Laboratories that purify DNA, RNA or proteins mix magnetic beads into a sample, pull the beads aside, draw off the clear liquid and then mix the beads again. They need a magnetic bench rack that does this for sixteen ordinary 1.5 mL snap-cap tubes at once. It works without power. The user must see the beads and liquid in every tube while pipetting, and must reach the bottom of the tube without drawing up beads. Tubes go in and out one at a time, and all sixteen caps may stand open together. Users often close a cap with the thumb while the tube is in the rack.

The rack is lifted with one hand, wiped with 70% ethanol and splashed with water. It is never autoclaved. It sells in the middle of its market, so cost matters, but it should last for years.

The maker is a small laboratory-hardware firm with a milling shop. Its volume can't repay a mould, and assembly is by hand with simple jigs.

| Item | Target or limit |
|---|---|
| Yearly volume | 600 |
| Tube body | 10.8 mm diameter, 0.9 mm wall; last 18 mm tapers to 3.6 mm |
| Tube rim and length | 13 mm diameter, 1.2 mm thick; 39 to 40.6 mm overall |
| Cap | 13 mm across, 2 mm thick; hinge reaches 8.5 mm from the centre, tab 10 mm opposite |
| Empty rack | at most 135 × 70 × 55 mm and 300 g |
| Putting a tube in or out | under 1 N |
| Closing a cap in the rack | 50 N at the cap's centre, up to 10° off vertical in any direction: no tipping, no lasting bend |
| Bead collection | 90% of 2.8 µm beads from 1 mL of water in 3 minutes |
| Working volume | 0.5 to 1.5 mL |
| Surroundings | 4 to 50 °C |

The designer's answer:

**What the tubes and the thumb ask for**

The tubes set most of the sizes. A tube standing on its tip would keep its height to the magnet, but would take the thumb's push on a 3.6 mm point. Hung by the rim, it passes that push straight to the rack, and the magnet only has to allow for tips that vary by 1.6 mm in height.

The thumb is the only real load: 50 N on a cap whose top is 3.2 mm above the rim's seat, leaning up to 10°. The worst places are an end tube for tipping and a middle tube for bending.

**Two rows, back to back**

A single row of sixteen at a 14.3 mm pitch, with 9.5 mm beyond each end hole centre, is 15 × 14.3 + 19 = 233.5 mm long, far over 135. Four rows of four would fit, but would hide the inner tubes. Two rows of eight, with the magnets between them, leave the outer side of every tube open to view and come to 119.1 mm, or 131.1 mm with the 6 mm that the feet need at each end.

The hinges could point along the row or across it. Along the row, one tube's tab meets the next tube's hinge, so the pitch must be at least 10 + 8.5 = 18.5 mm. Seven such pitches and the two end rims make 142.5 mm, which is too long. Hinges therefore point outward. The caps then stand 1.3 mm apart at the 14.3 mm pitch, and all can open. Facing tabs are 2.2 mm apart over the middle.

**One disc for two tubes**

A magnet under the tip would gather the beads where the pipette has to go. A magnet beside the tube gathers them on the wall instead. Separate magnets for the two rows would need sixteen pieces. A disc passing right through the central wall shows a pole to each row, so eight are enough.

The disc is a stock NdFeB N38 size, 12.7 mm across and 7.9 mm thick. A 15 mm disc would overlap its neighbour at this pitch. The 12.85 mm seats leave 1.45 mm of metal between them. The disc centre lies 26 mm below the rim's seat, which puts its lower edge 5.4 to 7 mm above the tube's tip, so the tip stays free for the pipette.

The wall is 6.4 mm thick, so each disc stands 0.75 mm proud on both sides. With the rows 11.1 mm from the middle, the closest gap from disc to tube is 11.1 − 5.4 − 3.95 = 1.75 mm. The rows can hardly move closer: the broken lower edge of each hole clears the wall's R2 root fillet by only 0.05 mm.

On the disc's axis the inside of the tapered tube is about 3.7 mm from the face. One disc alone gives 1.22/2 × (11.6/13.2 − 3.7/7.35) ≈ 0.23 T there. All north poles face the front. Alternating poles would cancel much of the field higher up; the estimate at the level of a full tube is 22 mT with like poles against 2 mT with alternating ones, still to be tested.

**An I-section that guides and carries**

The top flange holds the tubes, the wall holds the discs and the base holds the rack steady. Three plates screwed together would add joints that shift the gap between tube and magnet. One piece fixes that gap for all places.

The holes are 11.1 mm, 0.3 mm over the tube. A 0.5 mm lead-in opens them to 12.1 mm, still inside the 13 mm rim. The flange is 6.4 mm thick to keep the tube upright. Its long edges follow the holes in lobes of R9.5, and the end lobes run on 6 mm further, flush with the base.

The longest tube reaches 39.4 mm below its seat. With 1.1 mm of clearance and a 5 mm base, the body is 45.5 mm high. The base is 59.5 mm wide, against 41.2 mm for the flange, and its long edges are bevelled at 20° to 2 mm.

**Why aluminium**

Steel would divert the field, and the body's 80 cm³ would weigh about 630 g. Acetal is light, but the strips between the magnet seats leave it no margin. Take the thumb at a cap's outer edge, 17.6 mm from the wall's middle, leaning 10° outward. The moment at mid-seat is 49.2 × 17.6 + 8.7 × 29.2 ≈ 1,120 N mm. If the two nearest strips take it all, their section modulus is 2 × 1.45 × 6.0²/6 = 17.4 mm³. Bending gives 64 MPa and the straight push 3 more, about 67 MPa in all. That is about where acetal yields. Aluminium 6063-T6 yields at about 170 MPa, extrudes well and doesn't divert the field.

**Making the body 600 times a year**

Milled from a solid block, only about a fifth of the metal would remain. The body is instead sawn from an extruded I-profile whose two channels are already to size. This asks for one section along the whole length, filleted roots, and stock to mill on the other faces.

The top is then faced, contoured, drilled and rounded. The hollows between the lobes are R3.5, so a 6 mm cutter can follow them. The magnet seats are milled through from the front, and the foot recesses from below. After tumbling, the body is anodised dark grey. A coat of 25 µm takes at most 0.05 mm off a hole, which leaves the tube free.

**Feet out at the corners**

Four EPDM pads, 15 × 20 × 1.5 mm, are blanked from self-adhesive sheet on a steel-rule die. They sit in recesses 1 mm deep, whose edges keep them from creeping sideways, and lift the rack 0.5 mm. They reach 64 mm along the rack and 28.25 mm across it from the middle, beyond every closed cap. In a body that ended with the 9.5 mm lobes they would reach only 58 mm, and a thumb leaning outward on an end tube would press on their outer edge. The profile is therefore sawn 6 mm longer at each end, which takes no further milling step.

**Putting it together**

The discs are bought magnetised. They are brittle, so they are bonded with epoxy, not pressed in. Like poles side by side repel, so a loose disc would creep out before the epoxy sets. A steel bar faced with 1 mm of PTFE is clamped behind the wall on 0.75 mm shims. Each disc is pushed through from the front onto the bar, which holds it and sets how far it stands out. After curing, the bar slides off along the row. The feet go on last, and a tube is tried in every hole.

**Check against the brief**

- **Tubes and view:** met. There are sixteen places, every tube's outer side is open (the rear row's once the rack is turned), and all caps can open together.
- **Size:** met, at 131.1 × 59.5 × 46 mm.
- **Mass:** met, at 280 g, of which the magnets are 60 g. One hand can lift it by the flange, 41.2 mm wide.
- **Tube in or out:** met. The tube is loose in its hole, and its own weight is well under 0.1 N.
- **Tipping:** to be tested. On an end tube, leaning 10° along the row, the thumb overturns with 8.7 × 49.2 ≈ 427 N mm. Thumb and rack weight hold with 49.2 × 14.0 + 2.7 × 64 ≈ 862 N mm. On rigid feet the limit is about 20° in this direction and 21° across the rack. Without the 6 mm at each end it would be 12.5° along the row, and the tilt as soft feet give at their outer edge might use up the whole 2.5° margin. As it is, thumb and weight hold even about the middle of the pads, with 49.2 × 6.5 + 2.7 × 56.5 ≈ 472 N mm. The thumb test on an end tube must still be passed before release.
- **Lasting bend:** met. The wall sees about 67 MPa. The flange sees 50 × 6.5/(3.2 × 5.6²/6) ≈ 19 MPa if one strip between holes takes everything. The base, with 50 N on a pad's outer edge, sees 50 × 25/(15 × 4²/6) ≈ 31 MPa. One pad alone bears 0.18 MPa.
- **Bead collection:** to be tested. The estimate for 1 mL is about 2.5 minutes. The same test must show that a pipette at the tip draws up no beads.
- **Working volume:** to be tested. A full 1.5 mL may take up to 10 minutes, the price of one disc height for all volumes. The brief sets no time for it, so the buyer must be asked whether that will do.
- **Surroundings:** met for temperature. The feet's adhesive is good to 60 °C and the magnets to 80 °C. Anodised aluminium, nickel, epoxy and EPDM stand water and wiping with 70% ethanol; whether the feet's adhesive does so for years isn't shown and needs a soak and peel test. Bleach would attack the aluminium.
- **Cost:** not costed. Stock discs and the lack of moulds suit the volume, but the profile needs its own extrusion die. Whether 600 racks a year repay that and the smallest order has to be worked out from quotes before release.

Two compromises remain. The tabs face each other so closely that the user must raise a tube about 10 mm to get a thumb under its tab. And a tube pushed outward can tilt in its hole and move about 1 mm further from the disc, which slows the beads, so their 3 minutes must be tested in that position too.

design.py (build123d, millimetres) builds the pieces and their assembly, and ends with product, the parts list, where each made piece names the folder of its shop programs. Its other words: bodies: what moves as one, the first standing still; joins: how the copies of a body hold; joints: a tree, each at 0 in the pose drawn; after: joints that move first; holds_by: the pair that keeps a setting, or hand, or load; loose: taken away before the rest moves; stops: copies that meet at the end of a range; order: each copy with the way it comes from, and how far; show: about six seconds of the product at work; tube: a soft hose that may be pinched shut; carries: the load of its use; yearly: how many are made in a year; spec: the ratings, loads, sizes and flows of such a product; turn: leaves its place by turning.

FILE: design.py
"""Magnetic bead rack for sixteen 1.5 mL tubes: one anodised I-section with a disc magnet beside each tube."""
from math import radians, tan

from build123d import *


# Tube places
PLACES = 8  # in each of the two rows
PITCH = 14.3
ROW_Y = 11.1
HOLE_D = 11.1  # standard 1.5 mL tube: 10.8 under a rim of 13, 39 to 40.6 long
LEAD_IN = 0.5
EXIT_BREAK = 0.3  # under the flange
PLACE_X = [(i - (PLACES - 1) / 2) * PITCH for i in range(PLACES)]

# Top flange
LOBE_R = 9.5
HOLLOW_R = 3.5
FLANGE_T = 6.4
TOP_ROUND = 1.5

# Wall and base
END_REACH = 6.0  # carries the feet out, so that a thumb leaning 10 degrees on an end tube and the rack's weight together press inside their middle
LENGTH = (PLACES - 1) * PITCH + 2 * (LOBE_R + END_REACH)
HEIGHT = 45.5  # the tip of the longest standard tube hangs 1.1 clear of the base
WALL_T = 6.4
ROOT_R = 2.0
BASE_W = 59.5
BASE_T = 5.0
EDGE_T = 2.0
BEVEL_ANGLE = 20  # the same at the rear
BEVEL_Y = BASE_W / 2 - (BASE_T - EDGE_T) / tan(radians(BEVEL_ANGLE))
CORNER_R = 3.0
EDGE_BREAK = 0.4

# Magnets: NdFeB N38, magnetised through the thickness; each passes through the wall and serves two facing tubes.
# All north poles face the front, so that the field reaches the top of a full tube
MAGNET_D = 12.7
MAGNET_T = 7.9  # stock disc, 1/2 x 5/16 inch
MAGNET_EDGE = 0.3
MAGNET_Z = 19.5
SEAT_D = MAGNET_D + 0.15  # room for epoxy after anodising, with the largest disc
SEAT_BREAK = 0.2

FOOT_W, FOOT_L, FOOT_R, FOOT_H = 15.0, 20.0, 4.0, 1.5
FOOT_INSET = 1.5  # from the edges of the base
RECESS_PLAY, RECESS_DEPTH = 0.2, 1.0
RECESS_W, RECESS_L, RECESS_R = FOOT_W + 2 * RECESS_PLAY, FOOT_L + 2 * RECESS_PLAY, FOOT_R + RECESS_PLAY
FOOT_X, FOOT_Y = (LENGTH - FOOT_W) / 2 - FOOT_INSET, (BASE_W - FOOT_L) / 2 - FOOT_INSET
FOOT_PLACES = [(x, y) for x in (-FOOT_X, FOOT_X) for y in (-FOOT_Y, FOOT_Y)]
STAND = FOOT_H - RECESS_DEPTH
TOP = STAND + HEIGHT

# The user's standard 1.5 mL snap-cap tube, a prop in the last place of the rear row.
# Its hinge points outward, so that the caps of a full rack open away from each other
TUBE_D, TUBE_L, TUBE_WALL, CONE_L, TIP_D = 10.8, 40.0, 0.9, 18.0, 3.6
BORE_R = TUBE_D / 2 - TUBE_WALL
RIM_D, RIM_T = 13.0, 1.2
CAP_T, PLUG_L, BEAD_R, BEAD_GRIP = 2.0, 2.5, 0.4, 0.05
TAB_W, TAB_Y, HINGE_Y, HINGE_Z = 5.0, 10.0, 8.5, 0.5
TUBE_X = PLACE_X[-1]


def make_body():
    with BuildPart() as body:
        # I-section with a bevelled base
        with BuildSketch(Plane.YZ) as section:
            with BuildLine():
                Polyline((0, 0), (BASE_W / 2, 0), (BASE_W / 2, EDGE_T), (BEVEL_Y, BASE_T), (WALL_T / 2, BASE_T),
                         (WALL_T / 2, HEIGHT - FLANGE_T), (BASE_W / 2, HEIGHT - FLANGE_T), (BASE_W / 2, HEIGHT), (0, HEIGHT))
                mirror(about=Plane.YZ)
            make_face()
            fillet([v for v in section.vertices() if 0 < abs(v.X) < WALL_T], ROOT_R)
        extrude(amount=LENGTH / 2, both=True)
        fillet(body.edges().filter_by(Axis.Z).group_by(Axis.Z)[0], CORNER_R)

        # Flange trimmed to one lobe round each hole, longer at the ends, with blended hollows and a rounded upper edge
        with BuildSketch(Plane.XY.offset(HEIGHT)) as trim:
            Rectangle(2 * LENGTH, 2 * BASE_W)
            Rectangle(2 * PLACE_X[-1], 2 * ROW_Y, mode=Mode.SUBTRACT)
            with GridLocations(PITCH, 2 * ROW_Y, PLACES - 2, 2):
                Circle(LOBE_R, mode=Mode.SUBTRACT)
            with Locations([(side * (PLACE_X[-1] + END_REACH / 2), 0) for side in (-1, 1)]):
                RectangleRounded(2 * LOBE_R + END_REACH, 2 * (ROW_Y + LOBE_R), LOBE_R, mode=Mode.SUBTRACT)
            fillet([v for v in trim.vertices() if abs(v.X) < PLACE_X[-1] - 1], HOLLOW_R)
        extrude(amount=-FLANGE_T, mode=Mode.SUBTRACT)
        fillet(body.edges().group_by(Axis.Z)[-1], TOP_ROUND)

        # Broken edges round the underside and round both channels
        ends = body.faces().filter_by(Axis.X).edges()
        upright = body.edges().filter_by(Axis.Z).filter_by(lambda e: abs(e.center().Y) > WALL_T)
        rims = body.faces().filter_by(lambda f: any(e in upright for e in f.edges())).edges()
        chamfer([e for e in {*ends, *rims} if e not in upright and e.center().Z < HEIGHT - FLANGE_T / 2], EDGE_BREAK)

        # Tube holes with a lead-in and a broken lower edge
        with Locations((0, 0, HEIGHT)), GridLocations(PITCH, 2 * ROW_Y, PLACES, 2):
            CounterSinkHole(HOLE_D / 2, HOLE_D / 2 + LEAD_IN, FLANGE_T, 90)
        chamfer(body.edges(Select.LAST).group_by(Axis.Z)[0], EXIT_BREAK)

        # Magnet seats through the wall
        with BuildSketch(Plane.XZ), Locations([(x, MAGNET_Z) for x in PLACE_X]):
            Circle(SEAT_D / 2)
        extrude(amount=WALL_T, both=True, mode=Mode.SUBTRACT)
        chamfer(body.edges(Select.LAST).filter_by(GeomType.CIRCLE), SEAT_BREAK)

        # Recesses for the feet
        with BuildSketch(), Locations(FOOT_PLACES):
            RectangleRounded(RECESS_W, RECESS_L, RECESS_R)
        extrude(amount=RECESS_DEPTH, mode=Mode.SUBTRACT)
    return body.part


def make_magnet():
    with BuildPart() as magnet:
        Cylinder(MAGNET_D / 2, MAGNET_T, align=(Align.CENTER, Align.CENTER, Align.MIN))
        fillet(magnet.edges().filter_by(GeomType.CIRCLE), MAGNET_EDGE)
    return magnet.part


def make_foot():
    with BuildPart() as foot:  # drawn in one with its adhesive film
        with BuildSketch():
            RectangleRounded(FOOT_W, FOOT_L, FOOT_R)
        extrude(amount=FOOT_H)
    return foot.part


def make_tube():
    """Hangs from z = 0, the top of its rim."""
    with BuildPart() as tube:
        with BuildSketch(Plane.XZ):
            Polygon((0, -TUBE_L), (TIP_D / 2, -TUBE_L), (TUBE_D / 2, CONE_L - TUBE_L), (TUBE_D / 2, -RIM_T),
                    (RIM_D / 2, -RIM_T), (RIM_D / 2, 0), (BORE_R, 0), (BORE_R, CONE_L - TUBE_L),
                    (TIP_D / 2 - TUBE_WALL, TUBE_WALL - TUBE_L), (0, TUBE_WALL - TUBE_L), align=None)
        revolve()
        with Locations((0, HINGE_Y, 0)):
            Box(TAB_W, HINGE_Y - TUBE_D / 2, RIM_T, align=(Align.CENTER, Align.MAX, Align.MAX))
    return tube.part


def make_cap():
    with BuildPart() as cap:
        with BuildSketch():
            Circle(RIM_D / 2)
            with Locations((0, (HINGE_Y - TAB_Y) / 2)):
                Rectangle(TAB_W, HINGE_Y + TAB_Y)
        extrude(amount=CAP_T)
        with BuildSketch():
            Circle(BORE_R - BEAD_GRIP)
            Circle(BORE_R - TUBE_WALL, mode=Mode.SUBTRACT)
        extrude(amount=-PLUG_L)
        with Locations((0, 0, 2 * BEAD_R - PLUG_L)):  # the bead that seals in the bore
            Torus(BORE_R + BEAD_GRIP - BEAD_R, BEAD_R)
    return cap.part


if __name__ == "__main__":
    body, magnet, foot = make_body(), make_magnet(), make_foot()
    assembly = Compound(children=[
        Location((0, 0, STAND)) * body,  # Body-1
        *[Location((x, MAGNET_T / 2, STAND + MAGNET_Z), (90, 0, 0)) * magnet for x in PLACE_X],  # Magnet
        *[Location((x, y, 0)) * foot for x, y in FOOT_PLACES],  # Foot
        Location((TUBE_X, ROW_Y, TOP + RIM_T)) * make_tube(),  # Tube-1
        Location((TUBE_X, ROW_Y, TOP + RIM_T)) * make_cap(),  # Cap-1
    ])

MAGNETS = [f"Magnet-{i + 1}" for i in range(PLACES)]
FEET = [f"Foot-{i + 1}" for i in range(len(FOOT_PLACES))]
WARE = {"bought": "snap-cap tube 1.5 mL", "material": "PP medical", "finish": "clear", "prop": True}
CAP_MIDDLE = [TUBE_X, ROW_Y, TOP + RIM_T + CAP_T]
CAP_TAB = [TUBE_X, ROW_Y - TAB_Y, TOP + RIM_T + CAP_T / 2]
CAP_OPEN = 120  # as far as a user opens it to pipette
ASKEW = 45  # how far a tube may stand turned in a full rack; its tab meets the next cap at 51
RAISE = 10  # the tab lies just over the flange and 2.2 from the facing tab: a thumb gets under it once the tube is raised
THUMB = 50  # N, closing a cap, in the hand or where the tube hangs
IN_HOLE = {"grip": "Cap-1", "at": CAP_MIDDLE, "hold": "Body-1", "by": [["Tube-1", "Body-1"]], "source": "worked"}
ON_CAP = {"joint": "cap", "grip": "Cap-1", "hold": "Tube-1", "by": [["Cap-1", "Tube-1"]], "source": "estimated from usual values"}

product = {
    "name": "Magnetic bead rack, 16 x 1.5 mL tubes",
    "yearly": 600,
    "pieces": {
        "Body": {"folder": "body", "material": "aluminium 6063-T6", "finish": "dark grey anodised aluminium"},
        "Magnet": {"bought": f"MAGNET {MAGNET_D:g}x{MAGNET_T:g}", "material": "magnet NdFeB", "finish": "nickel", "grams": 7.5},
        "Foot": {"folder": "foot", "material": "rubber EPDM", "finish": "black rubber"},
        "Tube": WARE,
        "Cap": WARE,
    },
    "bodies": {"rack": ["Body-1"], "tube": ["Tube-1"], "cap": ["Cap-1"]},
    "joins": [[copy, "Body-1", "glue"] for copy in MAGNETS + FEET],
    "joints": [
        {"name": "tube", "type": "turn-slide", "on": "rack", "moves": "tube", "at": [TUBE_X, ROW_Y, TOP], "axis": [0, 0, 1],
         "range": {"slide": [0, TUBE_L], "turn": [-180, 180]}, "loose": True},
        {"name": "cap", "type": "hinge", "on": "tube", "moves": "cap", "at": [TUBE_X, ROW_Y + HINGE_Y, TOP + RIM_T + HINGE_Z], "axis": [-1, 0, 0],
         "range": [0, 180], "after": {"tube.slide": RAISE}, "holds_by": ["Cap-1", "Tube-1"]},
    ],
    "stops": [{"joint": "tube.slide", "at": 0, "between": ["Tube-1", "Body-1"]}, {"joint": "cap", "at": 0, "between": ["Cap-1", "Tube-1"]}],
    "order": [
        {"put": ["Body-1"]},
        # Gluing jig: a steel keeper bar, faced with 1 mm of PTFE, is clamped on shims behind the wall, and a plastic ram pushes
        # each disc through onto it. The bar sets how far the discs stand out, and holds each with 20 N against the 6 N at most
        # of its neighbours; it is slid off along the row once the epoxy has cured
        *[{"put": [copy], "from": [0, -1, 0], "travel": 35} for copy in MAGNETS],
        {"put": FEET, "from": [0, 0, -1], "travel": 10},
        {"put": ["Tube-1", "Cap-1"], "from": [0, 0, 1], "travel": TUBE_L},
    ],
    "show": [{"move": {"tube.slide": TUBE_L}, "seconds": 1.5}, {"move": {"tube.slide": RAISE}, "seconds": 1},
             {"move": {"cap": CAP_OPEN}, "seconds": 1.5}, {"move": {"tube.slide": 0}, "seconds": 1}, {"move": {"cap": 0}, "seconds": 1.5}],
    "carries": [{"on": ["Body-1"], "newtons": THUMB}],  # through the rim of one tube
    "spec": {
        "size": [LENGTH, BASE_W, None],
        "grams": 280,
        "mates": [["Body-1", "tube 1.5 hole"]],
        "wetted": ["Tube-1", "Cap-1"],
        "meets": ["water", "ethanol"],
        "range_c": [4, 50],
        "loads": [{"on": "Body-1", "newtons": THUMB, "way": [0, 0, -1], "at": [TUBE_X, ROW_Y + RIM_D / 2, TOP]}],
        "acts": [
            {"act": "lift", "mate": "bench", "from": 0, "to": 50, "grip": "Body-1", "at": [0, 0, TOP - FLANGE_T / 2],
             "by": ["weight"], "curve": [[0, 0], [1, 2.7], [50, 2.7]], "source": "worked"},
            # The tube is empty; a full one weighs 0.027 N
            {"act": "tube into hole", "joint": "tube.slide", "from": TUBE_L, "to": 0, "curve": [[TUBE_L, -0.012], [0, -0.012]], **IN_HOLE},
            {"act": "turn the tube", "joint": "tube.turn", "from": ASKEW, "to": 0, "curve": [[ASKEW, 0.02], [0, 0.02]], **IN_HOLE},
            {"act": "raise the tube", "joint": "tube.slide", "from": 0, "to": RAISE, "curve": [[0, 0.012], [RAISE, 0.012]], **IN_HOLE},
            {"act": "snap cap open", "from": 0, "to": CAP_OPEN, "at": CAP_TAB,
             "curve": [[0, 0], [6, 18], [16, 1], [CAP_OPEN, 0.5]], **ON_CAP},
            {"act": "snap cap close", "from": CAP_OPEN, "to": 0, "at": CAP_MIDDLE,
             "curve": [[CAP_OPEN, 1], [16, 2], [6, THUMB], [0, 20]], **ON_CAP},
            {"act": "tube from hole", "joint": "tube.slide", "from": 0, "to": TUBE_L, "curve": [[0, 0.012], [TUBE_L, 0.012]], **IN_HOLE},
        ],
    },
}
